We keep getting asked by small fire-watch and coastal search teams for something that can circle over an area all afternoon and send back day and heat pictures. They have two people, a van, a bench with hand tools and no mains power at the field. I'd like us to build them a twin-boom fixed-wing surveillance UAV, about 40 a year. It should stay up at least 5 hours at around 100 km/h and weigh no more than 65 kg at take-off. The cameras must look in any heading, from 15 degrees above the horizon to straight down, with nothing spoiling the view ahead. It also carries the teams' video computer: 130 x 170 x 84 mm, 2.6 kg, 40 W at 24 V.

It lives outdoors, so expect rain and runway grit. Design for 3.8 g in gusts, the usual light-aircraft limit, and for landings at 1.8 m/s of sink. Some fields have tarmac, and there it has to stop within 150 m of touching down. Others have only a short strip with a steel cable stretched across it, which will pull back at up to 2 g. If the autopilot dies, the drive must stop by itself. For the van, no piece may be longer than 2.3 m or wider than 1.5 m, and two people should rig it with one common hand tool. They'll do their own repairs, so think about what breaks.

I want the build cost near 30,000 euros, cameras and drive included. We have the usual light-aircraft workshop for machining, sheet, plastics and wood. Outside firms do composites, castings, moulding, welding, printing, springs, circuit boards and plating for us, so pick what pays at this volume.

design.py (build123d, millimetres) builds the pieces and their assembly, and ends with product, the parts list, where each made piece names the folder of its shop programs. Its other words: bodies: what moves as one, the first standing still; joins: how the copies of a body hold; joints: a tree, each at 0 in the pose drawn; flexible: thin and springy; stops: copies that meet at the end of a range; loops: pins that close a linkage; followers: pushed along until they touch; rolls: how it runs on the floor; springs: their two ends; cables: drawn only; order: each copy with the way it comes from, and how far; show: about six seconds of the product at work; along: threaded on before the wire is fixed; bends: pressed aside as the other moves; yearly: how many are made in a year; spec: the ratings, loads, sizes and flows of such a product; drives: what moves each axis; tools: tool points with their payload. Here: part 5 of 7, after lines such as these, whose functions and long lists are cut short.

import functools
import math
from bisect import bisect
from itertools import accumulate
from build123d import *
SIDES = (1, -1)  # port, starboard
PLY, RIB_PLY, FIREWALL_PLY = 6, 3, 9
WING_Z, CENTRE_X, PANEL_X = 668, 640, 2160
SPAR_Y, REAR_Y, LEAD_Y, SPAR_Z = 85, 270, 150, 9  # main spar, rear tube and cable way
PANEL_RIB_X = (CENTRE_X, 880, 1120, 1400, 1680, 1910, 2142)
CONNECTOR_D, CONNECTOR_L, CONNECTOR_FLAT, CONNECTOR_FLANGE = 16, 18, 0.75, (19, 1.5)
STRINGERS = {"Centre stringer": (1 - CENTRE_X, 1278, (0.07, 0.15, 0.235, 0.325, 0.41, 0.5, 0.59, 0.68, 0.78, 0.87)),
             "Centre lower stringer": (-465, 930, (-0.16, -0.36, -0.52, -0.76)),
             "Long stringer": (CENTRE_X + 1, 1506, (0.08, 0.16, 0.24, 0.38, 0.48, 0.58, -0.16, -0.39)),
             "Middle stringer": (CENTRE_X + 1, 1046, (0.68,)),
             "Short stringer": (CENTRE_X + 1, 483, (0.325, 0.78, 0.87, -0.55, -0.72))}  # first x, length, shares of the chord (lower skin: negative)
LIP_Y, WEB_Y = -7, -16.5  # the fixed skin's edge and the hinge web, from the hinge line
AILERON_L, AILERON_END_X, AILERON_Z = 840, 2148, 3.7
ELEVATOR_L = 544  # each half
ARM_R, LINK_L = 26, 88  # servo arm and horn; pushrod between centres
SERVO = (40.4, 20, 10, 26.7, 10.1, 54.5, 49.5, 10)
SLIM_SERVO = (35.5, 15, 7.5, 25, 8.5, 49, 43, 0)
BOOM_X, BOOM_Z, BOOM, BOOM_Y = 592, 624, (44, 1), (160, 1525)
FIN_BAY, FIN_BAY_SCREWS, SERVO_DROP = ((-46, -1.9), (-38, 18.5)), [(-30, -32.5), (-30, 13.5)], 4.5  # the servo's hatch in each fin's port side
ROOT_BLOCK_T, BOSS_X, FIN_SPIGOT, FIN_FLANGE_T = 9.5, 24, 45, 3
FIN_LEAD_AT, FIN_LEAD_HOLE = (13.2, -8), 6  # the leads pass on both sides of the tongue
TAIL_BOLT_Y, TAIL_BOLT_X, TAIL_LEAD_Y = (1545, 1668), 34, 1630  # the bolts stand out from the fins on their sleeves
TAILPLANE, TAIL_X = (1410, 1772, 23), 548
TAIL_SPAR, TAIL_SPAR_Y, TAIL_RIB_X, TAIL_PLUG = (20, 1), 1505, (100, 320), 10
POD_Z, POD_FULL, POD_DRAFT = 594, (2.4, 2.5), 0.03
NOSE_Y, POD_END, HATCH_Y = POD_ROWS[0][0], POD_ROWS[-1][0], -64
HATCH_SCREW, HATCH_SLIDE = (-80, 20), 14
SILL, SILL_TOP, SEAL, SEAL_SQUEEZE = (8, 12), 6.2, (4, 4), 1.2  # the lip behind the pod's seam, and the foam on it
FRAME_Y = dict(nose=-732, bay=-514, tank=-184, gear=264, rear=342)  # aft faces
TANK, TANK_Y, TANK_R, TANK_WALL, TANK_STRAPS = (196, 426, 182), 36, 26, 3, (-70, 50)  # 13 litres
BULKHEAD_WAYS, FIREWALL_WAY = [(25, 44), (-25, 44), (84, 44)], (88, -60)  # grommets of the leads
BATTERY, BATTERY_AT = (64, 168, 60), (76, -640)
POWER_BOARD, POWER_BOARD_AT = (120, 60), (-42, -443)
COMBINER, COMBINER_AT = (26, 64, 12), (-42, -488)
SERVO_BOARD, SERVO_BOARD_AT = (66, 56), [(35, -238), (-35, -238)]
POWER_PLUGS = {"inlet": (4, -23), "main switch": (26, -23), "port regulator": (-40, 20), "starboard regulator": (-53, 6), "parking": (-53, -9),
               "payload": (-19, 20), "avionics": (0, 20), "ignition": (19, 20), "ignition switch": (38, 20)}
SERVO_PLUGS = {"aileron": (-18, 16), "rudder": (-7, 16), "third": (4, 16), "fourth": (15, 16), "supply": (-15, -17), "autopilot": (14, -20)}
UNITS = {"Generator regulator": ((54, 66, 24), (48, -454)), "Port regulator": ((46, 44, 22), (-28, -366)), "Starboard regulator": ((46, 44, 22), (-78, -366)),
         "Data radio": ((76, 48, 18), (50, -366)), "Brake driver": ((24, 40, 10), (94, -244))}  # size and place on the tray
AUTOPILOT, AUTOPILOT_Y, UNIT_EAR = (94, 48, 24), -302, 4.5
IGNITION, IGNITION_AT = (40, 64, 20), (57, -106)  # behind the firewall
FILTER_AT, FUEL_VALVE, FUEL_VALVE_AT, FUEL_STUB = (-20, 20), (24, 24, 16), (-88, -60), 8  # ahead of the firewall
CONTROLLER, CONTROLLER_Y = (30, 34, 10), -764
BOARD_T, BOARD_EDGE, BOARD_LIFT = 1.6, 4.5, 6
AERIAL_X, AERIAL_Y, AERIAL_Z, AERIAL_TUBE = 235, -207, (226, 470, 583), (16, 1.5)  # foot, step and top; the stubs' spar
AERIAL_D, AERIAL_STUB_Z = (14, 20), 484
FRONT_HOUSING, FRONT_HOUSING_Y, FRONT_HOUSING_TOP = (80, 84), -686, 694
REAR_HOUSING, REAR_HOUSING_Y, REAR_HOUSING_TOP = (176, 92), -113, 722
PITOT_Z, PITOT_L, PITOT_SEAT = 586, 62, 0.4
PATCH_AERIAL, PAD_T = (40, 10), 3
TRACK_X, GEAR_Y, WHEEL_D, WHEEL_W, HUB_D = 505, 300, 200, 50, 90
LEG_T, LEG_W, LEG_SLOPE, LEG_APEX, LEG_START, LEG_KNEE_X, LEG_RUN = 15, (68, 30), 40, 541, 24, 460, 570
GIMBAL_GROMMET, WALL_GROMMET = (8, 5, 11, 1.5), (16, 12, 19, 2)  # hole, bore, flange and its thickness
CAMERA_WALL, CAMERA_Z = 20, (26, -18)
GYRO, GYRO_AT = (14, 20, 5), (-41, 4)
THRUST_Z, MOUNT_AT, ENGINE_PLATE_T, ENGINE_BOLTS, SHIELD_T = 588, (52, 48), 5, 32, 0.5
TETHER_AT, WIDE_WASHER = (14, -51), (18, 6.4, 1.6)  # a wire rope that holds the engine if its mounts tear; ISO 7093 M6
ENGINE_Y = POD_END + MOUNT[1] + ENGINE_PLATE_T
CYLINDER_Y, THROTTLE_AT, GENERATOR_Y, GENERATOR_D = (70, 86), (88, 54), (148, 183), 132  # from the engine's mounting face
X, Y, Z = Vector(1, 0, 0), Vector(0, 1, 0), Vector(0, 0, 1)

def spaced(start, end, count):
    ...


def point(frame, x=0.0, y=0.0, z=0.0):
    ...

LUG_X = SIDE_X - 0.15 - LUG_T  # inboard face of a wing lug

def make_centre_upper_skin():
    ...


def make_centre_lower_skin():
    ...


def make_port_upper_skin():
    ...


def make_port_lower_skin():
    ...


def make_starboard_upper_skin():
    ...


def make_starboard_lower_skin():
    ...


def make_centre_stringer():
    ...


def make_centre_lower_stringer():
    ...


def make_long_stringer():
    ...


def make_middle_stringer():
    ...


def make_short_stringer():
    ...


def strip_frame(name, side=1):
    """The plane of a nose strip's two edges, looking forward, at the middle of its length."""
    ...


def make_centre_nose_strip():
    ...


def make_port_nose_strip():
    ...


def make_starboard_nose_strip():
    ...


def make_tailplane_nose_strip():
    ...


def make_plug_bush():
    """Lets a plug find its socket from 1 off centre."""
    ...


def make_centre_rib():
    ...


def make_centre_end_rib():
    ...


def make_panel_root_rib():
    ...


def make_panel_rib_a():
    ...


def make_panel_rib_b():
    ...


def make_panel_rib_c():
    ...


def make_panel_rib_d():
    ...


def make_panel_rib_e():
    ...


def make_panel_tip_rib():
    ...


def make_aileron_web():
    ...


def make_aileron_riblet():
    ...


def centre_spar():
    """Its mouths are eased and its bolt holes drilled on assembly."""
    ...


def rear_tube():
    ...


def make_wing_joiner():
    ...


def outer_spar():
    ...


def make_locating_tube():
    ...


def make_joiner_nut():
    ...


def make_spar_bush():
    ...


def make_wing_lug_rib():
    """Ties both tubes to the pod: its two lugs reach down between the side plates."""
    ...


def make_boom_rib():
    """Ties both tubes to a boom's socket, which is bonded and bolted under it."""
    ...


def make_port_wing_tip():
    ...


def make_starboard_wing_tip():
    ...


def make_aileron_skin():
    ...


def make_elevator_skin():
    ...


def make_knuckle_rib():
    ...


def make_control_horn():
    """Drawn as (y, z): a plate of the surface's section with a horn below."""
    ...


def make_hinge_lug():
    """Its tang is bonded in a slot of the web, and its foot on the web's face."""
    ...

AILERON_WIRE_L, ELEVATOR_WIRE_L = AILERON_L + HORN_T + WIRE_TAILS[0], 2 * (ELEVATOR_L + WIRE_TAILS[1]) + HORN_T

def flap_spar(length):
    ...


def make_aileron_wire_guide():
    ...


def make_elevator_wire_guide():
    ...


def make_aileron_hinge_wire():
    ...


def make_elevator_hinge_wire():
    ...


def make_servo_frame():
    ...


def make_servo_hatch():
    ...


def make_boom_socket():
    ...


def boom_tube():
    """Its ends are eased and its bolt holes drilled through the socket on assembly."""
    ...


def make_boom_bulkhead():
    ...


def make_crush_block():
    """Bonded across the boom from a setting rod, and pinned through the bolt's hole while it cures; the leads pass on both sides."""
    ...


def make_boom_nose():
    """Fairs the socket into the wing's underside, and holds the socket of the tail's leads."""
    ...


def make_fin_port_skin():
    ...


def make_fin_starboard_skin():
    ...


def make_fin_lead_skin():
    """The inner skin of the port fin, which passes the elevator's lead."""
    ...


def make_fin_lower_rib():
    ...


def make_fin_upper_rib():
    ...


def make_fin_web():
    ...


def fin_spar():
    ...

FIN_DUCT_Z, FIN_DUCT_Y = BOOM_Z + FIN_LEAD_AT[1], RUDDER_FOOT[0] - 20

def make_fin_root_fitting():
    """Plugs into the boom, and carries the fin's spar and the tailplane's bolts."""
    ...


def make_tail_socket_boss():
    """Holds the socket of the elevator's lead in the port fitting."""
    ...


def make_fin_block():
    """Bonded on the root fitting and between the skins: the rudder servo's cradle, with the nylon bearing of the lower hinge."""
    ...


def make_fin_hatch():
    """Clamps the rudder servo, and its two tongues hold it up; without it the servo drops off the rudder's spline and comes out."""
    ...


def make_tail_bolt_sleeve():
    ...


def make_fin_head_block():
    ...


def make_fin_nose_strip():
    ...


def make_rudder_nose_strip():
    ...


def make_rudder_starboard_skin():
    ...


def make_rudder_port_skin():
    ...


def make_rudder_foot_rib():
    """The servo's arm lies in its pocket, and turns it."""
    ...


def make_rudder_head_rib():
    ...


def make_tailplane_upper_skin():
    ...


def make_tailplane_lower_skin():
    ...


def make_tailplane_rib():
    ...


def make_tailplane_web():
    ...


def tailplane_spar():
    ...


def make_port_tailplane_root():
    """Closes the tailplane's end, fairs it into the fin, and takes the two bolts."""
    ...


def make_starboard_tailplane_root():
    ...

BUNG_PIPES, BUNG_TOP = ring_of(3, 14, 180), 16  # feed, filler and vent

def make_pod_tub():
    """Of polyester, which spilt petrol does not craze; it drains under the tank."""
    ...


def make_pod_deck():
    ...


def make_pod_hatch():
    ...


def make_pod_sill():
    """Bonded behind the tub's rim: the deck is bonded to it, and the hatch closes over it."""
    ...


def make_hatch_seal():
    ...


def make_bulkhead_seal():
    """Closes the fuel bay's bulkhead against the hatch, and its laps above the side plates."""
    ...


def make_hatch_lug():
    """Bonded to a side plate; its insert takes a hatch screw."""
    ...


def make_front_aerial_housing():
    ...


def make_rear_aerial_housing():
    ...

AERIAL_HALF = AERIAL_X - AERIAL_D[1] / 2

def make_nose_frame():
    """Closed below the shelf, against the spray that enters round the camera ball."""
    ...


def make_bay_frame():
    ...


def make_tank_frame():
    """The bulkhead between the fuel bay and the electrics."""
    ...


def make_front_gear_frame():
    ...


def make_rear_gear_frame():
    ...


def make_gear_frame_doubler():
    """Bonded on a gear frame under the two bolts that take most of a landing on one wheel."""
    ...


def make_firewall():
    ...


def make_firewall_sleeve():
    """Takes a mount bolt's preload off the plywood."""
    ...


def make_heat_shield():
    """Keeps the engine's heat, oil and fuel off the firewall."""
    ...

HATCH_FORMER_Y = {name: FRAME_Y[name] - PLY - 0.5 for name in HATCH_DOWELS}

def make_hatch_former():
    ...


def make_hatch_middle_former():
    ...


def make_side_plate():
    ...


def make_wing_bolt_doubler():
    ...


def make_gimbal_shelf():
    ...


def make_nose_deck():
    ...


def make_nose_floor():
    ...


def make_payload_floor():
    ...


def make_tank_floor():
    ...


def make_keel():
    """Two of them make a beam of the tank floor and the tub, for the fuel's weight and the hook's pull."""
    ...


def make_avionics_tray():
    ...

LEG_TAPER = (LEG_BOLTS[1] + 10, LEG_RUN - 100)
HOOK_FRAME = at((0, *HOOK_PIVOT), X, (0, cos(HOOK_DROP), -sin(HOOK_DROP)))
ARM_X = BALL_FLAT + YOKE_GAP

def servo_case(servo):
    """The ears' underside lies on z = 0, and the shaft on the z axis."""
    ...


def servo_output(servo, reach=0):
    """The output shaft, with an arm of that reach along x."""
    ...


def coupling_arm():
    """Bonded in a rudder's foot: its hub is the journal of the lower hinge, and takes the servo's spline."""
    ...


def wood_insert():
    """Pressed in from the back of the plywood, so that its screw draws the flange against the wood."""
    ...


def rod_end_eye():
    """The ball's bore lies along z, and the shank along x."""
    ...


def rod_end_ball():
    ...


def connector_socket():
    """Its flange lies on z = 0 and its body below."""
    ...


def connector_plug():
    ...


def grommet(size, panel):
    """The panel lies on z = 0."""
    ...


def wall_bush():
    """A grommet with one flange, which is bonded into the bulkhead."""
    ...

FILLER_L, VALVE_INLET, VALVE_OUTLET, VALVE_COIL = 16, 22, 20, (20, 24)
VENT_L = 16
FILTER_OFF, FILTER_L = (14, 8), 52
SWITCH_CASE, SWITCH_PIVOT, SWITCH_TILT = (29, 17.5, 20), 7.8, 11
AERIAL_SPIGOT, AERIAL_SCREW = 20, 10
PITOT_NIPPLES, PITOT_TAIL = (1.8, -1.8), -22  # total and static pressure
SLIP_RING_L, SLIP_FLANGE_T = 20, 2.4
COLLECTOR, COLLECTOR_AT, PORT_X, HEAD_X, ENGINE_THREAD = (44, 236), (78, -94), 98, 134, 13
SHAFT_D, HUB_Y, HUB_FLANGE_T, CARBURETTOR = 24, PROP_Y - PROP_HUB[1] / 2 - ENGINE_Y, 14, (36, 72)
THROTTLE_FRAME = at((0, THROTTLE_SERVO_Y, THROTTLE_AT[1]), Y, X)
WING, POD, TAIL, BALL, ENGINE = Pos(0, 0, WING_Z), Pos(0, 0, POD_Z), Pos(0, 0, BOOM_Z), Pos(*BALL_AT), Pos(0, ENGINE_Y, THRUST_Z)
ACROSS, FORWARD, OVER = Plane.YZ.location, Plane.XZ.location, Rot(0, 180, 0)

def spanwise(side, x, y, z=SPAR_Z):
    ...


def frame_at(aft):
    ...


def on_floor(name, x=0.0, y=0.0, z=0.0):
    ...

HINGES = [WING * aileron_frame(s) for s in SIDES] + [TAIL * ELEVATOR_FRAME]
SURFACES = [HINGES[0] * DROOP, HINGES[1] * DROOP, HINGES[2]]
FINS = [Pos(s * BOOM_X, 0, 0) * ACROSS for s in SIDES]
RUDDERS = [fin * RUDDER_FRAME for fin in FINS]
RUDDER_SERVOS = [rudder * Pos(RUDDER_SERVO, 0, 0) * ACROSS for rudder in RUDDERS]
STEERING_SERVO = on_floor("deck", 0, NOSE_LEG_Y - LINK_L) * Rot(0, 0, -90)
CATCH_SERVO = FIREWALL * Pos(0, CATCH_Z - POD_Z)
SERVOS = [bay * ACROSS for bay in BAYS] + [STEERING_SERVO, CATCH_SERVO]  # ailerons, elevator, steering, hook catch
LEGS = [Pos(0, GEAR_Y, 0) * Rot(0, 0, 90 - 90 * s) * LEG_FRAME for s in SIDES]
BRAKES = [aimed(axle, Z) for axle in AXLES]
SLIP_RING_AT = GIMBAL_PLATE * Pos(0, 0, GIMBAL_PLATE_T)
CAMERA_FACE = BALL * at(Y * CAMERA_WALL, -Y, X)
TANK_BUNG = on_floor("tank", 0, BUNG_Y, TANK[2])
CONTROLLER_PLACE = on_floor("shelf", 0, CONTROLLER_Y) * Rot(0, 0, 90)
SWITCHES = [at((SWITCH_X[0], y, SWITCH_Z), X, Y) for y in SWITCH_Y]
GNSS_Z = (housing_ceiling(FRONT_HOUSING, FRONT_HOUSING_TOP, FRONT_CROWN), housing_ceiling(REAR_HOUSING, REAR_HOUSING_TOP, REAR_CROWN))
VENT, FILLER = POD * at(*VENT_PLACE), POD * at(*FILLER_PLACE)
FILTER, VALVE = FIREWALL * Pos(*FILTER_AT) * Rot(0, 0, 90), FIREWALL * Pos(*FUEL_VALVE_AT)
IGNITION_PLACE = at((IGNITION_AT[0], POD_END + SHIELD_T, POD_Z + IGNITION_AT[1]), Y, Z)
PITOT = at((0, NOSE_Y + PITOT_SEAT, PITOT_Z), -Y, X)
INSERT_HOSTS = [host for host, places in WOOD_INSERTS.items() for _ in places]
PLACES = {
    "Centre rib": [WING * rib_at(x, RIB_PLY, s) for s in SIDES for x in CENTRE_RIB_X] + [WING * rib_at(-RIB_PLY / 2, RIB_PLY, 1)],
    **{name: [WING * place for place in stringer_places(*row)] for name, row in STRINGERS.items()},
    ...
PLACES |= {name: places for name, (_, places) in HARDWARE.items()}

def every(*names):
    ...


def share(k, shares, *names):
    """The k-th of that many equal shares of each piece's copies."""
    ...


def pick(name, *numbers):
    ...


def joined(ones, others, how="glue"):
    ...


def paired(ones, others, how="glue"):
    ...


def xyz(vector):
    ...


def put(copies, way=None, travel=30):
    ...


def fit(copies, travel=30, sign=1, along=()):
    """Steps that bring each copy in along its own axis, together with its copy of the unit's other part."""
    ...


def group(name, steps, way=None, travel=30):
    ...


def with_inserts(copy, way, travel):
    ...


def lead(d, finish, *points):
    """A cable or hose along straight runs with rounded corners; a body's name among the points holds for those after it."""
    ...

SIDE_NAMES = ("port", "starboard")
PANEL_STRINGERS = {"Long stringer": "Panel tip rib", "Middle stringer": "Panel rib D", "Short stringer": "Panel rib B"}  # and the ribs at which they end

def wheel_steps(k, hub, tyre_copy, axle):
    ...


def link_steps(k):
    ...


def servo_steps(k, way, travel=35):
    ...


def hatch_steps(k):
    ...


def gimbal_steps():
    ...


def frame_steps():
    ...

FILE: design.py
def gear_steps():
    steps = []
    for k, s in enumerate(SIDES):
        wheel = wheel_steps(k, f"Main hub-{k + 1}", f"Main tyre-{k + 1}", f"Main axle-{k + 1}") + put(pick("Main axle collar", k + 1), -s * X, 55)
        wheel += put(pick("Brake magnet", k + 1), -s * X, 60)
        steps += (put(pick("Main leg", k + 1), LEGS[k].x_axis.direction, 120) + fit(share(k, 2, "Leg washer"), 5) + fit(share(k, 2, "Leg bolt, thread lock"), 31)
                  + put(pick("Axle block", k + 1), -LEGS[k].z_axis.direction, 10) + fit(share(k, 2, "Axle block bolt, thread lock"), 28)
                  + group(f"{SIDE_NAMES[k]} wheel", wheel, s * X, 40) + fit(pick("Axle washer", k + 1), 22) + fit(pick("Axle nut", k + 1), 22))
    wheel = wheel_steps(2, "Nose hub-1", "Nose tyre-1", "Nose axle-1") + put(pick("Nose axle collar", 1), X, 10) + put(pick("Nose axle collar", 2), -X, 10)
    cartridge = (put(pick("Spring plug", 2)) + put(every("Nose damper", "Nose damper rod"), Z, 10) + put(every("Nose buffer"), Z, 30) + put(every("Nose spring"), Z, 240)
                 + put(pick("Spring plug", 1), Z, 10))
    leg = (put(every("Fork hood")) + put(pick("Fork cheek", 1), X, 10) + put(pick("Fork cheek", 2), -X, 10) + put(every("Nose strut"), Z, 20) + group("nose wheel", wheel, -Z, 100)
           + fit(every("Nose axle screw, thread lock"), 15) + group("spring cartridge", cartridge, Z, 300) + put(every("Seat pin"), Y, 30))
    aft = HOOK_FRAME.x_axis.direction
    hook = put(every("Hook arm")) + put(every("Hook eye"), -aft, 25) + put(every("Hook shoe"), aft, 25) + put(every("Hook link"), -aft, 25) + fit(every("Swivel pin"), 22)
    return (steps + put(every("Steering collar"), Z, 45) + group("nose leg", leg, -Z, 200) + put(every("Steering pin"), Y, 45)
            + put(every("Thrust bearing cage", "Thrust bearing race"), Z, 35) + put(every("Circlip"), Z, 30) + servo_steps(3, Z) + link_steps(3)
            + put(every("Hook buffer"), -Y, 20) + put(every("Hook spring"), -Z, 95) + put(every("Hook plunger"), -Z, 55) + group("hook", hook, -Z, 45) + put(every("Hook pin"), X, 28)
            + fit(every("Hook bumper"), 10, -1) + put(every("Hook saddle"), -Z, 10))


def avionics_steps():
    switches = [{"put": every("Switch panel"), "path": [[-16, 0, 0], [0, 0, 60]]},
                *[{"put": share(k, 2, "Switch", "Switch lever"), "path": [[-13, 0, 0], [0, 2, 0], [-52, 0, 0]]} for k in range(2)],
                {"put": pick("Panel nut", 1, 2), "path": [[5, 0, 0], [0, -2, 0], [30, 0, 0]]}]
    return (put(every("Payload computer"), Z, 200) + fit(every("Computer screw, nylon patch"), 10) + with_inserts("Avionics tray-1", Z, 100) + fit(every("Post head screw, nylon patch"), 15) + switches
            + put(every("Board spacer"), Z, 10) + put(every("Power board", "Servo board"), Z, 90) + fit(every("Board screw, nylon patch"), 15)
            + put(every(*UNITS, "Power combiner"), Z, 90) + fit(every("Tray unit screw, nylon patch"), 10) + put(every("Autopilot pad"), Z, 90) + put(every("Autopilot"), Z, 90)
            + put(every("Aerial tube"), X, 390) + put(every("Port aerial stub"), X, 115) + put(every("Starboard aerial stub"), -X, 115)
            + put(pick("Dipole", 1), X, 25) + put(pick("Dipole", 2), -X, 25) + fit(every("Dipole screw, thread lock"), 10)
            + put(every("Battery"), Z, 60) + [{"put": every("Battery strap"), "in_place": "threaded"}] + [{"put": every("Pitot block"), "path": [[0, 30, 0], [0, 0, 40]]}] + put(every("Pitot tube"), -Y, 28)
            + put(every("Gimbal controller"), Z, 20) + fit(every("Controller screw, nylon patch"), 10)
            + group("gimbal", gimbal_steps(), -Z, 140) + fit(every("Shelf washer"), 5) + fit(every("Shelf screw, nylon patch"), 12)
            + put(every("Filler valve"), -FILLER.z_axis.direction, 20) + fit(pick("Panel nut", 3), 16))


def engine_steps():
    return (put(every("Engine", "Silencer", "Carburettor", "Throttle valve", "Crankshaft", "Generator rotor")) + put(every("Throttle servo", "Throttle servo output"), -Y, 20)
            + fit(every("Throttle servo screw, thread lock"), 12) + group("engine plate", put(every("Engine plate")) + put(every("Cooling duct"), Y, 25) + fit(every("Duct screw, thread lock"), 10), -Y, 30)
            + fit(every("Engine bolt, thread lock"), 20))


def plug_steps(number):
    return fit(pick("Plug bush", number), 10, -1) + fit(pick("Connector plug", number), 25, -1)


def centre_steps():
    steps, sockets = put(every("Centre spar")) + put(pick("Centre rib", 7), X, 650), []
    for k, s in enumerate(SIDES):
        for copy in pick("Wing lug rib", k + 1) + pick("Centre rib", *range(3 * k + 1, 3 * k + 4)) + share(k, 2, "Boom rib", "Centre end rib"):
            steps += put([copy], s * X, 550)
        nose = put(pick("Boom nose", k + 1)) + put(pick("Connector socket", k + 3), Y, 25) + put(pick("Boom socket", k + 1), Y, 15)
        sockets += group(f"{SIDE_NAMES[k]} boom socket", nose, -Z, 40)
    return (steps + put(every("Rear tube"), X, 1290) + fit(pick("Connector socket", 1, 2), 25) + fit(every("Centre stringer", "Centre lower stringer"), 12)
            + put(every("Centre nose strip"), -Y, 20) + put(every("Centre lower skin"), -Z, 80) + put(every("Centre upper skin"), Z, 60) + sockets)


def flap_parts(k):
    """Of an aileron or the elevator: its skins, the knuckles at its horn, and its spars, wire guides and further knuckles."""
    mine = lambda name: share(k, 2, f"Aileron {name}") if k < 2 else every(f"Elevator {name}")
    return mine("skin"), pick("Knuckle rib", *((7,), (8,), (9, 10))[k]), mine("spar"), mine("wire guide"), pick("Knuckle rib", 2 * k + 1, 2 * k + 2)


def flap_steps(k, ways, up):
    skins, roots, *bays = flap_parts(k)
    steps = put(pick("Control horn", k + 1)) + fit(pick("Horn pin", k + 1), 15)
    for root, way in zip(roots, ways):
        steps += put([root], way, 15)
    for spar, guide, rib, way in zip(*bays, ways):
        steps += put([guide], way, 10) + put([spar], way, ELEVATOR_L) + put([rib], way, 10)
    return steps + put(skins[1::2], -up, 20) + put(skins[::2], up, 20)


def panel_steps(k):
    out, side, mine = SIDES[k] * X, SIDE_NAMES[k].capitalize(), functools.partial(share, k, 2)
    span, aft, up = SURFACES[k].x_axis.direction * SIDES[k], HINGES[k].y_axis.direction, SURFACES[k].z_axis.direction
    steps = put(mine("Wing joiner")) + put(mine("Joiner nut"), -out, 30) + put(mine("Spar bush")[:1], out, 165) + put(mine("Spar bush")[1:], out, 30) + put(mine("Outer spar"), out, 170)
    for names, way in ((("Panel rib B", "Panel rib A", "Panel root rib", "Locating tube"), -out), (("Panel rib C", "Panel rib D", "Panel rib E", "Panel tip rib"), out)):
        for copy in mine(*names):
            steps += put([copy], way, 850)
    aileron = flap_steps(k, (span, span), up)
    upper = [copy for name in PANEL_STRINGERS for copy, place in zip(mine(name), STRINGERS[name][2]) if place > 0]
    return (steps + plug_steps(k + 1) + fit([copy for copy in mine(*PANEL_STRINGERS) if copy not in upper], 12) + put([f"{side} nose strip-1"], -Y, 20)
            + put([f"{side} lower skin-1"], -Z, 40) + put(mine("Aileron web"), Z, 40) + put(mine("Aileron riblet"), Z, 40)
            + with_inserts(f"Servo frame-{k + 1}", Z, 60) + put(pick("Hinge lug", *range(3 * k + 1, 3 * k + 4)), aft, 25) + fit(upper, 12) + put([f"{side} upper skin-1"], Z, 60)
            + group(f"{SIDE_NAMES[k]} aileron", aileron, aft, 100) + put([f"{side} wing tip-1"], out, 20) + put(mine("Aileron hinge wire"), span, 1080)
            + fit(pick("Hinge wire insert", k + 1), 12) + fit(pick("Hinge wire screw, nylon patch", k + 1), 14) + hatch_steps(k))


def fin_steps(k):
    mine, up = functools.partial(share, k, 2), RUDDERS[k].x_axis.direction
    rudder = (put(mine("Rudder port skin")) + put(mine("Rudder foot rib", "Rudder head rib", "Rudder nose strip"), -X, 20) + put(mine("Rudder starboard skin"), -X, 20)
              + put(mine("Rudder coupling"), -up, 10) + put(mine("Rudder pin"), up, 12))
    boom = put(mine("Boom")) + put(mine("Crush block")[1:], -Y, 220) + put(mine("Crush block")[:1], -Y, 60) + put(mine("Boom bulkhead"), -Y, 12) + plug_steps(k + 3)
    return (put(mine("Fin root fitting")) + put(mine("Fin block"), up, 15) + (put(every("Tail socket boss"), -X, 15) if k == 0 else []) + fit(mine("Tail bolt sleeve"), 55) + put(mine("Fin spar"), up, 60)
            + put(mine("Fin lower rib"), up, 230) + put(mine("Fin upper rib"), up, 30) + group(f"{SIDE_NAMES[k]} boom", boom, -Y, 50)
            + group(f"{SIDE_NAMES[k]} rudder", rudder, up, 12) + put(mine("Fin head block"), up, 12) + fit(mine("Fin nose strip"), 15) + put(mine("Fin port skin"), X, 30) + put(mine("Fin web"), -X, 30)
            + put([("Fin lead skin-1", "Fin starboard skin-1")[k]], -X, 30) + (put(pick("Connector socket", 5), -X, 25) if k == 0 else [])
            + [{"put": mine("Rudder servo", "Rudder servo output"), "path": [xyz(-up * SERVO_DROP), [30, 0, 0]]}] + put(mine("Fin hatch"), X, 25) + fit(mine("Fin hatch screw"), 12))


def tailplane_steps():
    steps, roots = put(every("Tailplane spar")), []
    for k, s in enumerate(SIDES):
        for copy in share(k, 2, "Tailplane rib"):
            steps += put([copy], s * X, 460)
        root = put([f"{SIDE_NAMES[k].capitalize()} tailplane root-1"]) + fit(share(k, 2, "Tail insert"), 30) + (plug_steps(5) if k == 0 else [])
        roots += group(f"{SIDE_NAMES[k]} tailplane root", root, s * X, 20)
    elevator = flap_steps(2, (X, -X), Z)
    return (steps + put(every("Tailplane nose strip"), -Y, 15) + put(every("Tailplane lower skin"), -Z, 30) + put(every("Tailplane web"), Z, 30) + with_inserts("Servo frame-3", Z, 50) + put(pick("Hinge lug", 7, 8, 9, 10), Y, 25)
            + put(every("Tailplane upper skin"), Z, 30) + group("elevator", elevator, Y, 40) + roots + put(every("Elevator hinge wire"), X, 1170)
            + fit(pick("Hinge wire insert", 3, 4), 12) + fit(pick("Hinge wire screw, nylon patch", 3, 4), 14) + hatch_steps(2))


def assembly_order():
    tail = (group("tailplane", tailplane_steps()) + group("port fin", fin_steps(0), X, 40) + group("starboard fin", fin_steps(1), -X, 40) + fit(every("Tail bolt, nylon patch"), 75))
    housings = [step for k, end in enumerate(("Front", "Rear")) for step in
                group(f"{end.lower()} aerial", put([f"{end} aerial housing-1"]) + put(pick("GNSS aerial", k + 1), -Z, 40), Z, 30)]
    hatch = put(every("Pod hatch")) + put(every("Hatch former", "Hatch middle former"), -Z, 90) + put(every("Hatch dowel"), Y, 10) + housings
    return (group("pod frame", frame_steps()) + put(every("Pod tub"), -Z, 280) + put(every("Vent nipple"), VENT.z_axis.direction, 20) + gear_steps() + avionics_steps() + put(every("Pod deck"), Z, 60)
            + group("power unit", engine_steps(), Y, 40) + fit(every("Engine plate washer"), 5) + fit(every("Engine plate bolt, thread lock"), 12)
            + put(every("Propeller"), Y, 55) + put(every("Propeller washer"), Y, 25) + fit(every("Propeller bolt, thread lock"), 50) + fit(every("Propeller nut"), 20)
            + group("centre wing", centre_steps(), Z, 90) + fit(every("Wing bolt washer"), 35) + fit(every("Wing bolt, nylon patch"), 50)
            + group("tail", tail, Y, 440) + fit(every("Boom bolt, nylon patch"), 65)
            + group("port panel", panel_steps(0), X, 250) + group("starboard panel", panel_steps(1), -X, 250) + fit(every("Panel bolt, nylon patch"), 30)
            + [{"group": "hatch", "steps": hatch}, {"put": ["@hatch"], "path": [[0, -HATCH_SLIDE, 0], [0, 0, 110]]}] + fit(every("Hatch screw, nylon patch"), 15))


# ---------------------------------------------------------------- bonds, welds and press fits

def flap_joins(k):
    skins, roots, *bays = flap_parts(k)
    horn, pin = pick("Control horn", k + 1), pick("Horn pin", k + 1)
    joins = joined(horn, pin + roots) + joined(pin, roots)
    for n, (spar, guide, rib) in enumerate(zip(*bays)):
        joins += joined(skins[2 * n:2 * n + 2] or skins, [spar, rib] + roots[n:n + 1]) + joined([guide], [rib] + roots[n:n + 1])
    return joins

def all_joins():
    centre_skins, centre_ribs, tail_skins = every("Centre upper skin", "Centre lower skin"), every("Centre rib", "Centre end rib"), every("Tailplane upper skin", "Tailplane lower skin")
    frames = every("Nose frame", "Bay frame", "Tank frame", "Front gear frame", "Rear gear frame", "Firewall")
    joins = (joined(every("Centre spar", "Rear tube"), centre_ribs + every("Wing lug rib", "Boom rib")) + joined(centre_skins, centre_ribs) + [centre_skins + ["glue"], tail_skins + ["glue"]]
             + paired(every("Boom socket") * 2, every("Boom rib", "Boom nose")) + joined(centre_skins[1:], every("Boom nose"))
             + paired(every("Connector socket"), every("Centre end rib", "Boom nose", "Tail socket boss"))
             + paired(every("Plug bush") * 2, every("Connector plug", "Panel root rib", "Boom bulkhead", "Port tailplane root"))
             + joined(every("Centre stringer"), centre_skins[:1] + every("Centre end rib")) + joined(every("Centre lower stringer"), centre_skins[1:] + pick("Centre rib", 3, 6))
             + joined(every("Centre nose strip"), centre_skins + every("Centre end rib")) + joined(every("Tailplane nose strip"), tail_skins + every("Tailplane rib"))
             + joined(tail_skins, every("Tailplane rib", "Tailplane web", "Port tailplane root", "Starboard tailplane root"))
             + joined(every("Tailplane spar"), every("Tailplane rib", "Port tailplane root", "Starboard tailplane root")) + joined(every("Tailplane web"), pick("Hinge lug", 7, 8, 9, 10))
             + paired(every("Servo frame"), every("Port lower skin", "Starboard lower skin", "Tailplane lower skin"))
             + [join for k in range(3) for join in flap_joins(k)]
             + paired(every("Elevator skin")[::2], every("Elevator skin")[1::2]) + paired(every("Aileron skin")[::2], every("Aileron skin")[1::2])
             + joined(every("Pod tub"), frames + every("Side plate", "Gimbal shelf", "Nose deck", "Nose floor", "Payload floor", "Pitot block", "Hook bumper", "Hook saddle", "Switch panel", "Filler valve"))
             + joined(every("Pitot block"), every("Pitot tube"))
             + joined(every("Pod sill"), frames[:3] + every("Pod tub", "Pod deck")) + paired(every("Pod sill"), every("Hatch seal"))
             + joined(every("Tank frame"), every("Bulkhead seal", "Bulkhead grommet", "Tank pad")) + joined(every("Front gear frame"), every("Tank chock"))
             + paired(frames[3:5], every("Gear frame doubler")) + joined(every("Hook bracket"), every("Hook buffer"))
             + joined(every("Side plate"), frames[1:] + every("Aerial tube")) + paired(every("Side plate"), every("Hatch lug"))
             + joined(every("Port aerial stub", "Starboard aerial stub"), every("Pod tub", "Aerial tube"))
             + joined(every("Pod deck"), frames[3:] + every("Pod tub")) + joined(every("Nose frame"), every("Gimbal shelf"))
             + joined(frames[:2], every("Nose deck", "Nose floor")) + joined(frames[1:3], every("Payload floor")) + joined(frames[2:4], every("Tank floor"))
             + joined(every("Pod hatch"), every("Hatch former", "Hatch middle former", "Front aerial housing", "Rear aerial housing"))
             + joined(every("Hatch former"), pick("Hatch dowel", 1, 2)) + joined(every("Hatch middle former"), pick("Hatch dowel", 3, 4))
             + paired(every("Front aerial housing", "Rear aerial housing"), every("GNSS aerial")) + joined(every("Autopilot pad"), every("Avionics tray", "Autopilot"))
             + joined(every("Tank strap"), every("Fuel tank", "Tank floor"), "tie") + paired(every("Battery strap"), every("Battery"), "tie") + joined(every("Battery strap"), every("Nose deck"), "tie")
             + joined(every("Keel"), frames[2:4] + every("Tank floor", "Pod tub")) + paired(every("Wing bolt doubler"), pick("Side plate", 1, 1, 2, 2))
             + joined(every("Firewall"), every("Heat shield", "Firewall sleeve")) + joined(every("Pod tub"), every("Vent nipple")) + joined(every("Hook link"), every("Swivel pin"), "press")
             + paired(every("Wood insert"), INSERT_HOSTS, "press") + joined(every("Firewall"), every("Firewall grommet"), "snap") + joined(every("Gimbal plate"), every("Gimbal grommet"), "snap")
             + paired(every("Hinge wire insert"), every("Port wing tip", "Starboard wing tip", "Port tailplane root", "Starboard tailplane root"), "press")
             + paired(every("Hatch insert"), every("Hatch lug"), "press") + joined(every("Fuel tank"), every("Tank bung"), "press")
             + paired(every("Main tyre", "Nose tyre"), every("Main hub", "Nose hub"), "press") + joined(every("Nose sleeve"), every("Strut bush"), "press")
             + paired(every("Wheel bearing outer ring"), [hub for hub in every("Main hub", "Nose hub") for _ in SIDES], "press")
             + joined(every("Fork hood"), every("Fork cheek", "Nose strut"), "weld") + joined(every("Hook arm"), every("Hook eye", "Hook shoe"), "weld")
             + paired(every("Steering pin", "Seat pin", "Hook pin", "Steering pin", "Seat pin"), every("Steering collar", "Nose strut", "Hook bracket", "Spring plug"), "press")
             + joined(every("Ball cover"), every("Day window", "Thermal window")) + paired(every("Tilt bearing cup", "Tilt bearing inner ring", "Tilt stub", "Slip ring rotor"), every("Ball chassis", "Tilt stub", "Gimbal yoke arm", "Gimbal yoke"))
             + joined(every("Tilt stub"), every("Stub liner"), "press") + joined(every("Tilt bearing cup"), every("Tilt bearing outer ring"), "press") + joined(every("Throttle servo output"), every("Throttle valve"), "press"))
    for k, side in enumerate(SIDE_NAMES):
        mine, named = functools.partial(share, k, 2), lambda *parts: [f"{side.capitalize()} {part}-1" for part in parts]
        inner, outer = mine("Panel root rib", "Panel rib A", "Panel rib B", "Panel rib C"), mine("Panel rib D", "Panel rib E", "Panel tip rib")
        fin_skins, rudder_skins = mine("Fin port skin") + [("Fin lead skin-1", "Fin starboard skin-1")[k]], mine("Rudder port skin", "Rudder starboard skin")
        for name, last_rib in PANEL_STRINGERS.items():
            for copy, place in zip(mine(name), STRINGERS[name][2]):
                joins += joined([copy], named("upper skin" if place > 0 else "lower skin") + mine("Panel root rib", last_rib))
        joins += (joined(named("nose strip"), named("upper skin", "lower skin") + mine("Panel root rib", "Panel tip rib"))
                  + joined(mine("Wing joiner"), inner + mine("Joiner nut", "Spar bush")) + joined(mine("Outer spar"), outer + mine("Spar bush")) + joined(mine("Locating tube"), inner[:2])
                  + joined(named("upper skin", "lower skin"), inner + outer + mine("Aileron web", "Aileron riblet") + named("wing tip")) + [named("upper skin", "lower skin") + ["glue"]]
                  + joined(mine("Aileron web"), pick("Hinge lug", *range(3 * k + 1, 3 * k + 4)))
                  + joined(mine("Boom"), mine("Boom bulkhead", "Crush block", "Fin root fitting") + fin_skins)
                  + joined(mine("Fin spar"), mine("Fin root fitting", "Fin lower rib", "Fin upper rib")) + [fin_skins + ["glue"], rudder_skins + ["glue"]]
                  + joined(fin_skins, mine("Fin block", "Fin nose strip", "Fin head block", "Fin lower rib", "Fin upper rib", "Fin web")) + joined(rudder_skins, mine("Rudder nose strip", "Rudder foot rib", "Rudder head rib"))
                  + paired(mine("Rudder foot rib", "Rudder head rib"), mine("Rudder coupling", "Rudder pin"))
                  + joined(mine("Fin root fitting"), mine("Tail bolt sleeve", "Fin block", "Tail socket boss"))
                  + paired(mine("Rudder coupling"), mine("Rudder servo output"), "press") + joined(named("tailplane root"), mine("Tail insert"), "press"))
    return joins


# ---------------------------------------------------------------- leads and hoses

def plug(board_at, place):
    """The last two points of a lead that comes down on a board's plug."""
    top = point(on_floor("tray", *board_at), *place, BOARD_LIFT + BOARD_T)
    return top + Z * 30, top + Z * 8


def power(name):
    return plug(POWER_BOARD_AT, POWER_PLUGS[name])


def pulse(k, name):
    """A plug of the port (0) or starboard (1) servo board."""
    return plug(SERVO_BOARD_AT[k], SERVO_PLUGS[name])


def socket_on(place, high, x=0.0, y=0.0):
    """The last two points of a lead that ends in the socket on top of a unit."""
    return point(place, x, y, high + 16), point(place, x, y, high - 6)


def on_tray(name, x=0.0):
    return socket_on(on_floor("tray", *UNITS[name][1]), UNITS[name][0][2], x)


def on_combiner(y):
    return socket_on(on_floor("tray", *COMBINER_AT), COMBINER[2], 0, y)


def on_autopilot(x, y):
    return socket_on(on_floor("tray", 0, AUTOPILOT_Y, PAD_T), AUTOPILOT[2], x, y)


def servo_end(place, servo=SERVO, clear=16):
    return point(place, -10, 0, -servo[3] - clear), point(place, -10, 0, -servo[3])


BUNDLE = dict(generator=(2.8, 0), ignition=(-0.3, -4.2), throttle=(-0.3, 4.2), catch=(-3.7, -2), valve=(-3.7, 2))  # the engine's leads in their grommets


def over_tank(x, end=356):
    """The run of a lead aft over the tank and the frames, under the wing."""
    return [(x, y, z) for y, z in ((-60, 636), (100, 635.5), (225, 637), (261, 640), (356, 641)) if y <= end]


def through_bulkhead(k, x, z):
    return [(BULKHEAD_WAYS[k][0] + x, y, POD_Z + BULKHEAD_WAYS[k][1] + z) for y in spaced(FRAME_Y["tank"] - PLY - 18, FRAME_Y["tank"] + 18, 4)]


def aft_run(name, x):
    return through_bulkhead(2, *BUNDLE[name]) + over_tank(x)


def through_firewall(name):
    x, z = BUNDLE[name]
    return [(FIREWALL_WAY[0] + x, y, POD_Z + FIREWALL_WAY[1] + z) for y in spaced(POD_END - FIREWALL_PLY - 12, POD_END + 10, 4)]


def filler_hose():
    """Rises between the tank and the side plate, and comes down on the bung."""
    bend, top, x = 24, point(TANK_BUNG, *BUNG_PIPES[1], BUNG_TOP), TANK[0] / 2 + 6
    start = point(FILLER, 0, 0, FILLER_L)
    way = [(start, FILLER.z_axis.direction), ((x, top.Y, start.Z + bend + 6), Z), ((x, top.Y, top.Z), Z), ((x - bend, top.Y, top.Z + bend), -X), (top + (X + Z) * bend, -X), (top, -Z)]
    return {"d": 8, "finish": "yellow rubber", "through": [["airframe", xyz(p), xyz(heading)] for p, heading in way]}


def down_leg(k):
    """The run of a brake's lead out of the pod on top of the leg, and down its trailing edge."""
    on_leg = lambda x, y, z: point(LEGS[k], x, SIDES[k] * y, z)
    wide, narrow, over = LEG_W[0] / 2, LEG_W[1] / 2, LEG_T + 2
    return [on_leg(20, wide - 8, over + 6), on_leg(60, wide - 8, over), on_leg(140, wide - 8, over), on_leg(190, wide - 1, over), on_leg(240, wide - 5, LEG_T / 2),
            on_leg(LEG_TAPER[1], narrow + 2, LEG_T / 2), on_leg(LEG_RUN - 40, narrow + 2, LEG_T / 2), *[point(BRAKES[k], 14, -SIDES[k] * (narrow + 8), z) for z in (-24, 0)]]


def all_cables():
    wire, red, coax, hose = "black rubber", "red rubber", "grey rubber", "yellow rubber"
    lead_z, ball = WING_Z + SPAR_Z, lambda *p: point(BALL, *p)
    cables = [
        lead(6, red, (48, -454, 569), (48, -454, 592), (66, -420, 604), (90, -300, 616), *aft_run("generator", 94), (92, 378, 606), (90, 388, 540), *through_firewall("generator"), (84, 468, 530),
             (44, 490, 526), (24, 540, 528), (26, 588, 548), (30, ENGINE_Y + GENERATOR_Y[0] + 2, 554)),
        lead(6, red, *on_tray("Generator regulator", -6)[::-1], (0, -478, 602), *on_combiner(2)),
        lead(6, red, *on_combiner(7)[::-1], (-20, -484, 612), (-4, -474, 618), (-20, -464, 612), *power("inlet")),
        lead(3, red, *power("parking")[::-1], (-60, -452, 610), (30, -446, 610), *on_tray("Generator regulator", 5)),
        lead(3, red, *power("parking")[::-1], (-80, -420, 622), (40, -344, 622), (96, -290, 596), *on_tray("Brake driver", -2)),
        lead(2, wire, *on_autopilot(35, 12)[::-1], (62, -276, 600), *on_tray("Brake driver", -7)),
        lead(2, wire, *on_autopilot(25, -12)[::-1], (24, -350, 612), (48, -430, 612), *on_tray("Generator regulator", 8)),
        lead(6, red, *power("main switch")[::-1], (40, -490, 606), (84, -490, 582), point(SWITCHES[0], -9.5, 0, -SWITCH_CASE[2] - 8)),
        lead(3, wire, *power("ignition switch")[::-1], (40, -412, 600), (82, -420, 580), point(SWITCHES[1], 0, 0, -SWITCH_CASE[2] - 8)),
        lead(5, red, *power("port regulator")[::-1], (-56, -396, 604), *on_tray("Port regulator", -5)),
        lead(5, red, *power("starboard regulator")[::-1], (-92, -400, 606), *on_tray("Starboard regulator", -5)),
        lead(6, red, *on_tray("Port regulator", 5)[::-1], (-14, -330, 612), (12, -280, 612), *pulse(0, "supply")),
        lead(6, red, *on_tray("Starboard regulator", 5)[::-1], (-64, -310, 604), *pulse(1, "supply")),
        lead(3, red, *power("avionics")[::-1], (-44, -370, 612), *on_autopilot(-30, -12)),
        lead(3, wire, *on_autopilot(30, -12)[::-1], (38, -340, 600), *on_tray("Data radio", -6)),
        lead(4, red, *power("payload")[::-1], (-76, -404, 616), (-102, -350, 596), (-84, -308, 560), (-74, -304, 530), (-40, -304, 508), (-5, -310, 508), (-5, -333, 508)),
        lead(3, wire, *on_tray("Data radio", 0)[::-1], (66, -330, 590), (76, -304, 552), (70, -302, 524), (40, -304, 508), (5, -310, 508), (5, -333, 508)),
        lead(3, red, *power("ignition")[::-1], (20, -390, 616), (76, -290, 618), *aft_run("ignition", 86), (86, 372, 604), (86, 386, 534), *through_firewall("ignition"), (76, 470, 512),
             *socket_on(IGNITION_PLACE, IGNITION[2], 0)),
        lead(3, red, *power("ignition")[::-1], (16, -388, 620), (70, -290, 626), *aft_run("valve", 68), (66, 364, 560), (30, 372, 522), (-60, 372, 522),
             point(VALVE, 0, 0, FUEL_VALVE[2] + VALVE_COIL[1] + 16), point(VALVE, 0, 0, FUEL_VALVE[2] + VALVE_COIL[1])),
        lead(3, wire, *socket_on(IGNITION_PLACE, IGNITION[2], 6)[::-1], (36, 484, 514), (10, 540, 534), (8, 592, 542), (6, 598, 564)),
        lead(3, wire, *pulse(0, "fourth")[::-1], (76, -230, 630), *aft_run("throttle", 80), (80, 380, 600), (82, 396, 544), *through_firewall("throttle"), (86, 447, 560), (86, 445, 610), (76, 450, 656), (40, 464, 662),
             (0, 463, 656), point(ENGINE * THROTTLE_FRAME, -10, 0, -SERVO[3])),
        lead(3, wire, *pulse(1, "fourth")[::-1], (0, -240, 622), (66, -240, 630), *aft_run("catch", 74), (74, 376, 600), (76, 392, 536), *through_firewall("catch"), (72, 447, 518), (10, 446, 516),
             (-10, 468, 500), *servo_end(CATCH_SERVO)),
        lead(3, wire, *pulse(1, "third")[::-1], (-66, -240, 604), (-76, -286, 572), (-78, -292, 540), (-92, -320, 520), (-94, -470, 518), (-74, -517, 518), (-40, -620, 518), (-16, -690, 520),
             servo_end(STEERING_SERVO)[1]),
        lead(5, wire, point(IGNITION_PLACE, -12, 24, IGNITION[2]), (81, 488, 476), (156, 492, 520), (166, ENGINE_Y + CYLINDER_Y[0] - 14, 554), point(ENGINE, HEAD_X + 26, CYLINDER_Y[0], -10)),
        lead(5, wire, point(IGNITION_PLACE, -12, -24, IGNITION[2]), (33, 496, 476), (-110, 498, 476), (-160, 504, 524), (-166, ENGINE_Y + CYLINDER_Y[1] - 14, 554),
             point(ENGINE, -HEAD_X - 26, CYLINDER_Y[1], -10)),
        lead(2, "stainless steel", *[point(ENGINE, s * TETHER_AT[0], y, TETHER_AT[1]) for s, y in ((0, -52), (1, -52), (1, 18), (-1, 18), (-1, -52), (0, -52))]),
        lead(6, hose, point(TANK_BUNG, *BUNG_PIPES[0], BUNG_TOP), (-12, -125, 664), (-40, -120, 670), (-80, -96, 646), *over_tank(-94, 261), (-92, 346, 641), (-70, 384, 622), (-20, 374, 600), (46, 374, 600),
             *[point(FILTER, -FILTER_OFF[0], -FILTER_L / 2 - run, FILTER_OFF[1]) for run in (40, 0)]),
        lead(6, hose, point(FILTER, -FILTER_OFF[0], FILTER_L / 2, FILTER_OFF[1]), *[point(VALVE, 0, VALVE_INLET + run, FUEL_VALVE[2] / 2) for run in (44, 0)]),
        lead(6, hose, point(VALVE, 0, 0, -VALVE_OUTLET), (-88, 470, 534), (-62, 490, 556), (-56, 490, 625), (-52, 520, 648), (-44, 542, 644), point(ENGINE, -CARBURETTOR[0] / 2 - 10, *THROTTLE_AT)),
        lead(5, hose, point(TANK_BUNG, *BUNG_PIPES[2], BUNG_TOP), (3, -118, 668), (-22, -102, 674), (-60, -84, 648), *over_tank(-70, 261), (-66, 336, 641), (-58, 356, 638), (-52, 358, 600), (-36, 358, 500),
             point(VENT, 0, 0, VENT_L + 20), point(VENT, 0, 0, VENT_L)),
        filler_hose(),
        *[lead(3, "clear rubber", point(PITOT, x, 0, PITOT_TAIL), (x, -925, PITOT_Z), (22 + x, -860, 604), (36 + x, -735, 622), (34 + x, -620, 634), (30 + x, -517, 624), (8 + x, -400, 628), *on_autopilot(x, -12))
          for x in PITOT_NIPPLES],
        lead(2, wire, *socket_on(CONTROLLER_PLACE, CONTROLLER[2], 3, 2)[::-1], (-26, -735, 624), (-38, -620, 620), (-38, -517, 622), (-40, -400, 624), *on_autopilot(-35, -12)),
        lead(3, coax, (0, FRONT_HOUSING_Y, GNSS_Z[0] - PATCH_AERIAL[1]), (0, FRONT_HOUSING_Y, 664), (-26, -668, 650), (-70, -650, 642), (-84, -600, 642), (-50, -570, 644), (40, -580, 644),
             (70, -556, 644), (40, -536, 640), (-20, -534, 634), (-30, -517, 630), (-20, -400, 632), (-34, -310, 618), *on_autopilot(-30, 12)),
        lead(3, coax, (0, REAR_HOUSING_Y, GNSS_Z[1] - PATCH_AERIAL[1]), (0, REAR_HOUSING_Y, 682), (30, -100, 674), (70, -90, 660), (62, -112, 648), (50, -150, 648), (-16, -150, 644),
             *through_bulkhead(1, 2, -3.3)[::-1], (-10, -250, 636), (24, -276, 630), *on_autopilot(30, 12)),
        lead(4, wire, *socket_on(CONTROLLER_PLACE, CONTROLLER[2], 6)[::-1], (-20, -735, 616), (-34, -690, 608), (-34, -620, 600), (-18, -570, 580), (-6, -556, 548), (0, -530, 514), (0, -510, 508), (0, -491, 508)),
        lead(4, wire, *socket_on(CONTROLLER_PLACE, CONTROLLER[2], 0)[::-1], (0, -792, 579), (0, -818, 559), point(SLIP_RING_AT, 0, 0, SLIP_FLANGE_T)),
        lead(2, wire, *socket_on(CONTROLLER_PLACE, CONTROLLER[2], -6)[::-1], (8, -796, 565), (8, -808, 545), (5, -800, 535), (0, -783, 533), (0, -782, 524), (0, -782, 516), (0, -790, 514)),
        lead(3, wire, "pan", ball(1.5, 0, 81), ball(6, 0, 78), ball(58, 0, 78), ball(64.5, 0, 72), ball(65, 0, 20), ball(ARM_X, 0, 11)),
        lead(3, wire, "pan", ball(-1.5, 0, 81), ball(-6, 0, 78), ball(-58, 0, 78), ball(-67, 0, 73), ball(-69, 0, 20), ball(-69.4, 0, 0.5), ball(-61, 0, 0), "tilt", ball(-46, 0, 0), ball(-32, -8, 18),
             ball(-20, -10, CAMERA_Z[0])),
        lead(3, wire, "tilt", ball(-20, -4, CAMERA_Z[0]), ball(-34, -4, 18), ball(GYRO_AT[0], 0, GYRO_AT[1]), point(CAMERA_FACE, *GYRO_AT, GYRO[2])),
        lead(3, wire, "tilt", ball(-20, 4, CAMERA_Z[0] - 8), ball(-28, 4, 12), ball(-28, 4, -10), ball(-18, 4, CAMERA_Z[1])),
        lead(3, wire, (BOOM_X + 2, BOOM_Y[0] + CONNECTOR_L, BOOM_Z), (BOOM_X + 14, 202, BOOM_Z), (BOOM_X + 14, 370, BOOM_Z), (BOOM_X + FIN_LEAD_AT[0], 1460, FIN_DUCT_Z),
             (BOOM_X + FIN_LEAD_AT[0], 1570, FIN_DUCT_Z), (BOOM_X + 12.5, TAIL_LEAD_Y - 16, BOOM_Z), (BOOM_X + 12.5, TAIL_LEAD_Y + 3, BOOM_Z), (BOOM_X - BOSS_X + CONNECTOR_L, TAIL_LEAD_Y, BOOM_Z)),
        lead(3, wire, (BOOM_X - BOSS_X - CONNECTOR_L, TAIL_LEAD_Y, BOOM_Z), (320, TAIL_LEAD_Y - 10, BOOM_Z), (100, TAIL_LEAD_Y - 6, BOOM_Z), (20, 1634, BOOM_Z + 2), (-44, 1628, BOOM_Z + 2), (-66, 1606, BOOM_Z),
             *servo_end(SERVOS[2]))]
    for k, (s, side) in enumerate(zip(SIDES, SIDE_NAMES)):
        boom = s * BOOM_X
        rising = lambda x, y: [(s * x, -228, 630), *through_bulkhead(k, s * x - BULKHEAD_WAYS[k][0], 1), *over_tank(s * x, 100),
                               (s * x, y - 12, 638), (s * (x + 2), y, 656), (s * (x + 22), y, lead_z), (s * LUG_X, y, lead_z), (s * 500, y, lead_z)]
        cables += [
            lead(6, red, (s * BATTERY_AT[0], BATTERY_AT[1] + BATTERY[1] / 2, 606), (s * 68, -535, 607), (s * 50, -517, 608), (-42 + s * 14, -498, 604), *on_combiner(-2 - 5 * k)),
            lead(3, wire, *pulse(k, "aileron")[::-1], *rising(22, LEAD_Y - 2), (s * (CENTRE_X - CONNECTOR_L), LEAD_Y, lead_z)),
            lead(3, wire, (s * (CENTRE_X + CONNECTOR_L), LEAD_Y, lead_z), (s * PANEL_RIB_X[1], LEAD_Y + 10, lead_z), (s * PANEL_RIB_X[2], LEAD_Y + 30, lead_z - 2), *servo_end(SERVOS[k], clear=30)),
            *[lead(3, wire, *pulse(k, name)[::-1], *rising(25 + shift, LEAD_Y + 1 + shift), (boom - s * 28, 138 + shift, 672), (boom - s * 11, 118 + shift, 650), (boom - s * 8, 112 + shift, 632),
                   (boom - s * 2, 128, BOOM_Z + shift), (boom, BOOM_Y[0] - CONNECTOR_L, BOOM_Z + shift)) for name, shift in [("rudder", 0), ("third", 3)][:2 - k]],
            lead(3, wire, (boom - 2, BOOM_Y[0] + CONNECTOR_L, BOOM_Z), (boom - 14, 202, BOOM_Z), (boom - 14, 370, BOOM_Z), (boom - FIN_LEAD_AT[0], 1460, FIN_DUCT_Z),
                 (boom - FIN_LEAD_AT[0], 1570, FIN_DUCT_Z), (boom - 12.5, 1615, BOOM_Z - 24), (boom, 1660, BOOM_Z - 26), (boom, FIN_DUCT_Y, BOOM_Z - 26), (boom, FIN_DUCT_Y, BOOM_Z - 2), servo_end(RUDDER_SERVOS[k], SLIM_SERVO)[1]),
            lead(3, coax, *on_tray("Data radio", 6)[::-1], (56, -300, 612), (24, -230, 616), (s * 2, -196, 596), (s * 2, -196, 536), (s * 2, AERIAL_Y, AERIAL_STUB_Z + 26), (s * 2, AERIAL_Y, AERIAL_STUB_Z), (s * 24, AERIAL_Y, AERIAL_STUB_Z),
                 (s * (AERIAL_HALF - AERIAL_SPIGOT), AERIAL_Y, AERIAL_STUB_Z)),
            lead(2.5, wire, *on_tray("Brake driver", 5 + 2 * s)[::-1], (60, -222, 608), (s * 28, -228, 624), *through_bulkhead(k, -2, -3.3), (s * 32, -140, 634.5), *over_tank(s * 38, 261),
                 (s * 40, GEAR_Y + 22, 636), (s * 44, GEAR_Y + 26, 570), *down_leg(k)),
            lead(4, wire, *on_autopilot(s * 4, 12)[::-1], (14 + s * 20, -274, 604), *pulse(k, "autopilot"))]
    return cables


if __name__ == "__main__":
    assembly = Compound(children=[
        WING * make_centre_upper_skin(),  # Centre upper skin-1
        WING * make_centre_lower_skin(),  # Centre lower skin-1
        WING * make_port_upper_skin(),  # Port upper skin-1
        WING * make_port_lower_skin(),  # Port lower skin-1
        WING * make_starboard_upper_skin(),  # Starboard upper skin-1
        WING * make_starboard_lower_skin(),  # Starboard lower skin-1
        WING * make_port_wing_tip(),  # Port wing tip-1
        WING * make_starboard_wing_tip(),  # Starboard wing tip-1
        WING * spanwise(1, -CENTRE_X, SPAR_Y) * centre_spar(),  # Centre spar-1
        WING * spanwise(1, -CENTRE_X, REAR_Y) * rear_tube(),  # Rear tube-1
        *[place * make_centre_rib() for place in PLACES["Centre rib"]],  # Centre rib
        *[place * make_centre_end_rib() for place in PLACES["Centre end rib"]],  # Centre end rib
        *[place * make_wing_lug_rib() for place in PLACES["Wing lug rib"]],  # Wing lug rib
        *[place * make_boom_rib() for place in PLACES["Boom rib"]],  # Boom rib
        *[place * make_panel_root_rib() for place in PLACES["Panel root rib"]],  # Panel root rib
        *[place * make_panel_rib_a() for place in PLACES["Panel rib A"]],  # Panel rib A
        *[place * make_panel_rib_b() for place in PLACES["Panel rib B"]],  # Panel rib B
        *[place * make_panel_rib_c() for place in PLACES["Panel rib C"]],  # Panel rib C
        *[place * make_panel_rib_d() for place in PLACES["Panel rib D"]],  # Panel rib D
        *[place * make_panel_rib_e() for place in PLACES["Panel rib E"]],  # Panel rib E
        *[place * make_panel_tip_rib() for place in PLACES["Panel tip rib"]],  # Panel tip rib
        *[place * make_centre_stringer() for place in PLACES["Centre stringer"]],  # Centre stringer
        *[place * make_centre_lower_stringer() for place in PLACES["Centre lower stringer"]],  # Centre lower stringer
        *[place * make_long_stringer() for place in PLACES["Long stringer"]],  # Long stringer
        *[place * make_middle_stringer() for place in PLACES["Middle stringer"]],  # Middle stringer
        *[place * make_short_stringer() for place in PLACES["Short stringer"]],  # Short stringer
        WING * strip_frame("centre") * make_centre_nose_strip(),  # Centre nose strip-1
        WING * strip_frame("panel") * make_port_nose_strip(),  # Port nose strip-1
        WING * strip_frame("panel", -1) * make_starboard_nose_strip(),  # Starboard nose strip-1
        *[place * make_wing_joiner() for place in PLACES["Wing joiner"]],  # Wing joiner
        *[place * make_joiner_nut() for place in PLACES["Joiner nut"]],  # Joiner nut
        *[place * make_spar_bush() for place in PLACES["Spar bush"]],  # Spar bush
        *[place * outer_spar() for place in PLACES["Outer spar"]],  # Outer spar
        *[place * make_locating_tube() for place in PLACES["Locating tube"]],  # Locating tube
        *[place * make_aileron_web() for place in PLACES["Aileron web"]],  # Aileron web
        *[place * make_aileron_riblet() for place in PLACES["Aileron riblet"]],  # Aileron riblet
        *[place * make_aileron_skin() for place in PLACES["Aileron skin"]],  # Aileron skin
        *[place * make_aileron_hinge_wire() for place in PLACES["Aileron hinge wire"]],  # Aileron hinge wire
        *[place * make_aileron_wire_guide() for place in PLACES["Aileron wire guide"]],  # Aileron wire guide
        *[place * make_control_horn() for place in PLACES["Control horn"]],  # Control horn
        *[place * flap_spar(AILERON_L) for place in PLACES["Aileron spar"]],  # Aileron spar
        *[place * make_knuckle_rib() for place in PLACES["Knuckle rib"]],  # Knuckle rib
        *[place * make_hinge_lug() for place in PLACES["Hinge lug"]],  # Hinge lug
        *[place * make_servo_frame() for place in PLACES["Servo frame"]],  # Servo frame
        *[place * make_servo_hatch() for place in PLACES["Servo hatch"]],  # Servo hatch
        *[place * servo_case(SERVO) for place in PLACES["Servo"]],  # Servo
        *[place * servo_output(SERVO, ARM_R) for place in PLACES["Servo arm"]],  # Servo arm
        *[place * rod_end_eye() for place in PLACES["Rod end"]],  # Rod end
        *[place * rod_end_ball() for place in PLACES["Rod end ball"]],  # Rod end ball
        *[place * connector_socket() for place in PLACES["Connector socket"]],  # Connector socket
        *[place * connector_plug() for place in PLACES["Connector plug"]],  # Connector plug
        *[place * make_plug_bush() for place in PLACES["Plug bush"]],  # Plug bush
        *[place * make_boom_socket() for place in PLACES["Boom socket"]],  # Boom socket
        *[place * make_boom_nose() for place in PLACES["Boom nose"]],  # Boom nose
        *[place * boom_tube() for place in PLACES["Boom"]],  # Boom
        *[place * make_boom_bulkhead() for place in PLACES["Boom bulkhead"]],  # Boom bulkhead
        *[place * make_crush_block() for place in PLACES["Crush block"]],  # Crush block
        *[place * make_fin_port_skin() for place in PLACES["Fin port skin"]],  # Fin port skin
        FINS[0] * make_fin_lead_skin(),  # Fin lead skin-1
        FINS[1] * make_fin_starboard_skin(),  # Fin starboard skin-1
        *[place * make_fin_root_fitting() for place in PLACES["Fin root fitting"]],  # Fin root fitting
        *[place * make_fin_block() for place in PLACES["Fin block"]],  # Fin block
        FINS[0] * Pos(TAIL_LEAD_Y, BOOM_Z, -BOSS_X) * make_tail_socket_boss(),  # Tail socket boss-1
        *[place * make_fin_nose_strip() for place in PLACES["Fin nose strip"]],  # Fin nose strip
        *[place * make_rudder_nose_strip() for place in PLACES["Rudder nose strip"]],  # Rudder nose strip
        *[place * make_tail_bolt_sleeve() for place in PLACES["Tail bolt sleeve"]],  # Tail bolt sleeve
        *[place * make_fin_hatch() for place in PLACES["Fin hatch"]],  # Fin hatch
        *[place * make_fin_head_block() for place in PLACES["Fin head block"]],  # Fin head block
        *[place * fin_spar() for place in PLACES["Fin spar"]],  # Fin spar
        *[place * make_fin_lower_rib() for place in PLACES["Fin lower rib"]],  # Fin lower rib
        *[place * make_fin_upper_rib() for place in PLACES["Fin upper rib"]],  # Fin upper rib
        *[place * make_fin_web() for place in PLACES["Fin web"]],  # Fin web
        *[place * make_rudder_port_skin() for place in PLACES["Rudder port skin"]],  # Rudder port skin
        *[place * make_rudder_starboard_skin() for place in PLACES["Rudder starboard skin"]],  # Rudder starboard skin
        *[place * make_rudder_foot_rib() for place in PLACES["Rudder foot rib"]],  # Rudder foot rib
        *[place * make_rudder_head_rib() for place in PLACES["Rudder head rib"]],  # Rudder head rib
        *[place * servo_case(SLIM_SERVO) for place in PLACES["Rudder servo"]],  # Rudder servo
        *[place * servo_output(SLIM_SERVO) for place in PLACES["Rudder servo output"]],  # Rudder servo output
        *[place * coupling_arm() for place in PLACES["Rudder coupling"]],  # Rudder coupling
        TAIL * make_tailplane_upper_skin(),  # Tailplane upper skin-1
        TAIL * make_tailplane_lower_skin(),  # Tailplane lower skin-1
        TAIL * make_port_tailplane_root(),  # Port tailplane root-1
        TAIL * make_starboard_tailplane_root(),  # Starboard tailplane root-1
        TAIL * spanwise(1, -TAIL_X, TAIL_SPAR_Y, 0) * tailplane_spar(),  # Tailplane spar-1
        HINGES[2] * Pos(0, WEB_Y, 0) * FORWARD * make_tailplane_web(),  # Tailplane web-1
        *[place * make_tailplane_rib() for place in PLACES["Tailplane rib"]],  # Tailplane rib
        TAIL * strip_frame("tailplane") * make_tailplane_nose_strip(),  # Tailplane nose strip-1
        *[place * make_elevator_skin() for place in PLACES["Elevator skin"]],  # Elevator skin
        *[place * flap_spar(ELEVATOR_L) for place in PLACES["Elevator spar"]],  # Elevator spar

        SURFACES[2] * spanwise(1, -ELEVATOR_WIRE_L / 2, 0, 0) * make_elevator_hinge_wire(),  # Elevator hinge wire-1
        *[place * make_elevator_wire_guide() for place in PLACES["Elevator wire guide"]],  # Elevator wire guide
        POD * make_pod_tub(),  # Pod tub-1
        POD * make_pod_deck(),  # Pod deck-1
        POD * make_pod_hatch(),  # Pod hatch-1
        POD * make_front_aerial_housing(),  # Front aerial housing-1
        POD * make_rear_aerial_housing(),  # Rear aerial housing-1
        frame_at(FRAME_Y["nose"]) * make_nose_frame(),  # Nose frame-1
        frame_at(FRAME_Y["bay"]) * make_bay_frame(),  # Bay frame-1
        frame_at(FRAME_Y["tank"]) * make_tank_frame(),  # Tank frame-1
        frame_at(FRAME_Y["gear"]) * make_front_gear_frame(),  # Front gear frame-1
        frame_at(FRAME_Y["rear"]) * make_rear_gear_frame(),  # Rear gear frame-1
        frame_at(POD_END) * make_firewall(),  # Firewall-1
        frame_at(HATCH_FORMER_Y["nose"]) * make_hatch_former(),  # Hatch former-1
        frame_at(HATCH_FORMER_Y["bay"]) * make_hatch_middle_former(),  # Hatch middle former-1
        *[place * make_pod_sill() for place in PLACES["Pod sill"]],  # Pod sill
        *[place * make_hatch_seal() for place in PLACES["Hatch seal"]],  # Hatch seal
        *[place * make_firewall_sleeve() for place in PLACES["Firewall sleeve"]],  # Firewall sleeve
        frame_at(FRAME_Y["tank"] + SEAL[1]) * make_bulkhead_seal(),  # Bulkhead seal-1
        *[place * wall_bush() for place in PLACES["Bulkhead grommet"]],  # Bulkhead grommet
        *[place * grommet(WALL_GROMMET, FIREWALL_PLY) for place in PLACES["Firewall grommet"]],  # Firewall grommet
        *[place * wood_insert() for place in PLACES["Wood insert"]],  # Wood insert
        *[place * make_side_plate() for place in PLACES["Side plate"]],  # Side plate
        *[place * make_keel() for place in PLACES["Keel"]],  # Keel
        *[place * make_wing_bolt_doubler() for place in PLACES["Wing bolt doubler"]],  # Wing bolt doubler
        *[place * make_gear_frame_doubler() for place in PLACES["Gear frame doubler"]],  # Gear frame doubler
        frame_at(POD_END + SHIELD_T) * make_heat_shield(),  # Heat shield-1
        *[place * make_hatch_lug() for place in PLACES["Hatch lug"]],  # Hatch lug
        on_floor("shelf", z=-PLY) * make_gimbal_shelf(),  # Gimbal shelf-1
        on_floor("deck", z=-PLY) * make_nose_deck(),  # Nose deck-1
        on_floor("nose", z=-PLY) * make_nose_floor(),  # Nose floor-1
        on_floor("payload", z=-PLY) * make_payload_floor(),  # Payload floor-1
        on_floor("tank", z=-PLY) * make_tank_floor(),  # Tank floor-1
        on_floor("tray", z=-PLY) * make_avionics_tray(),  # Avionics tray-1
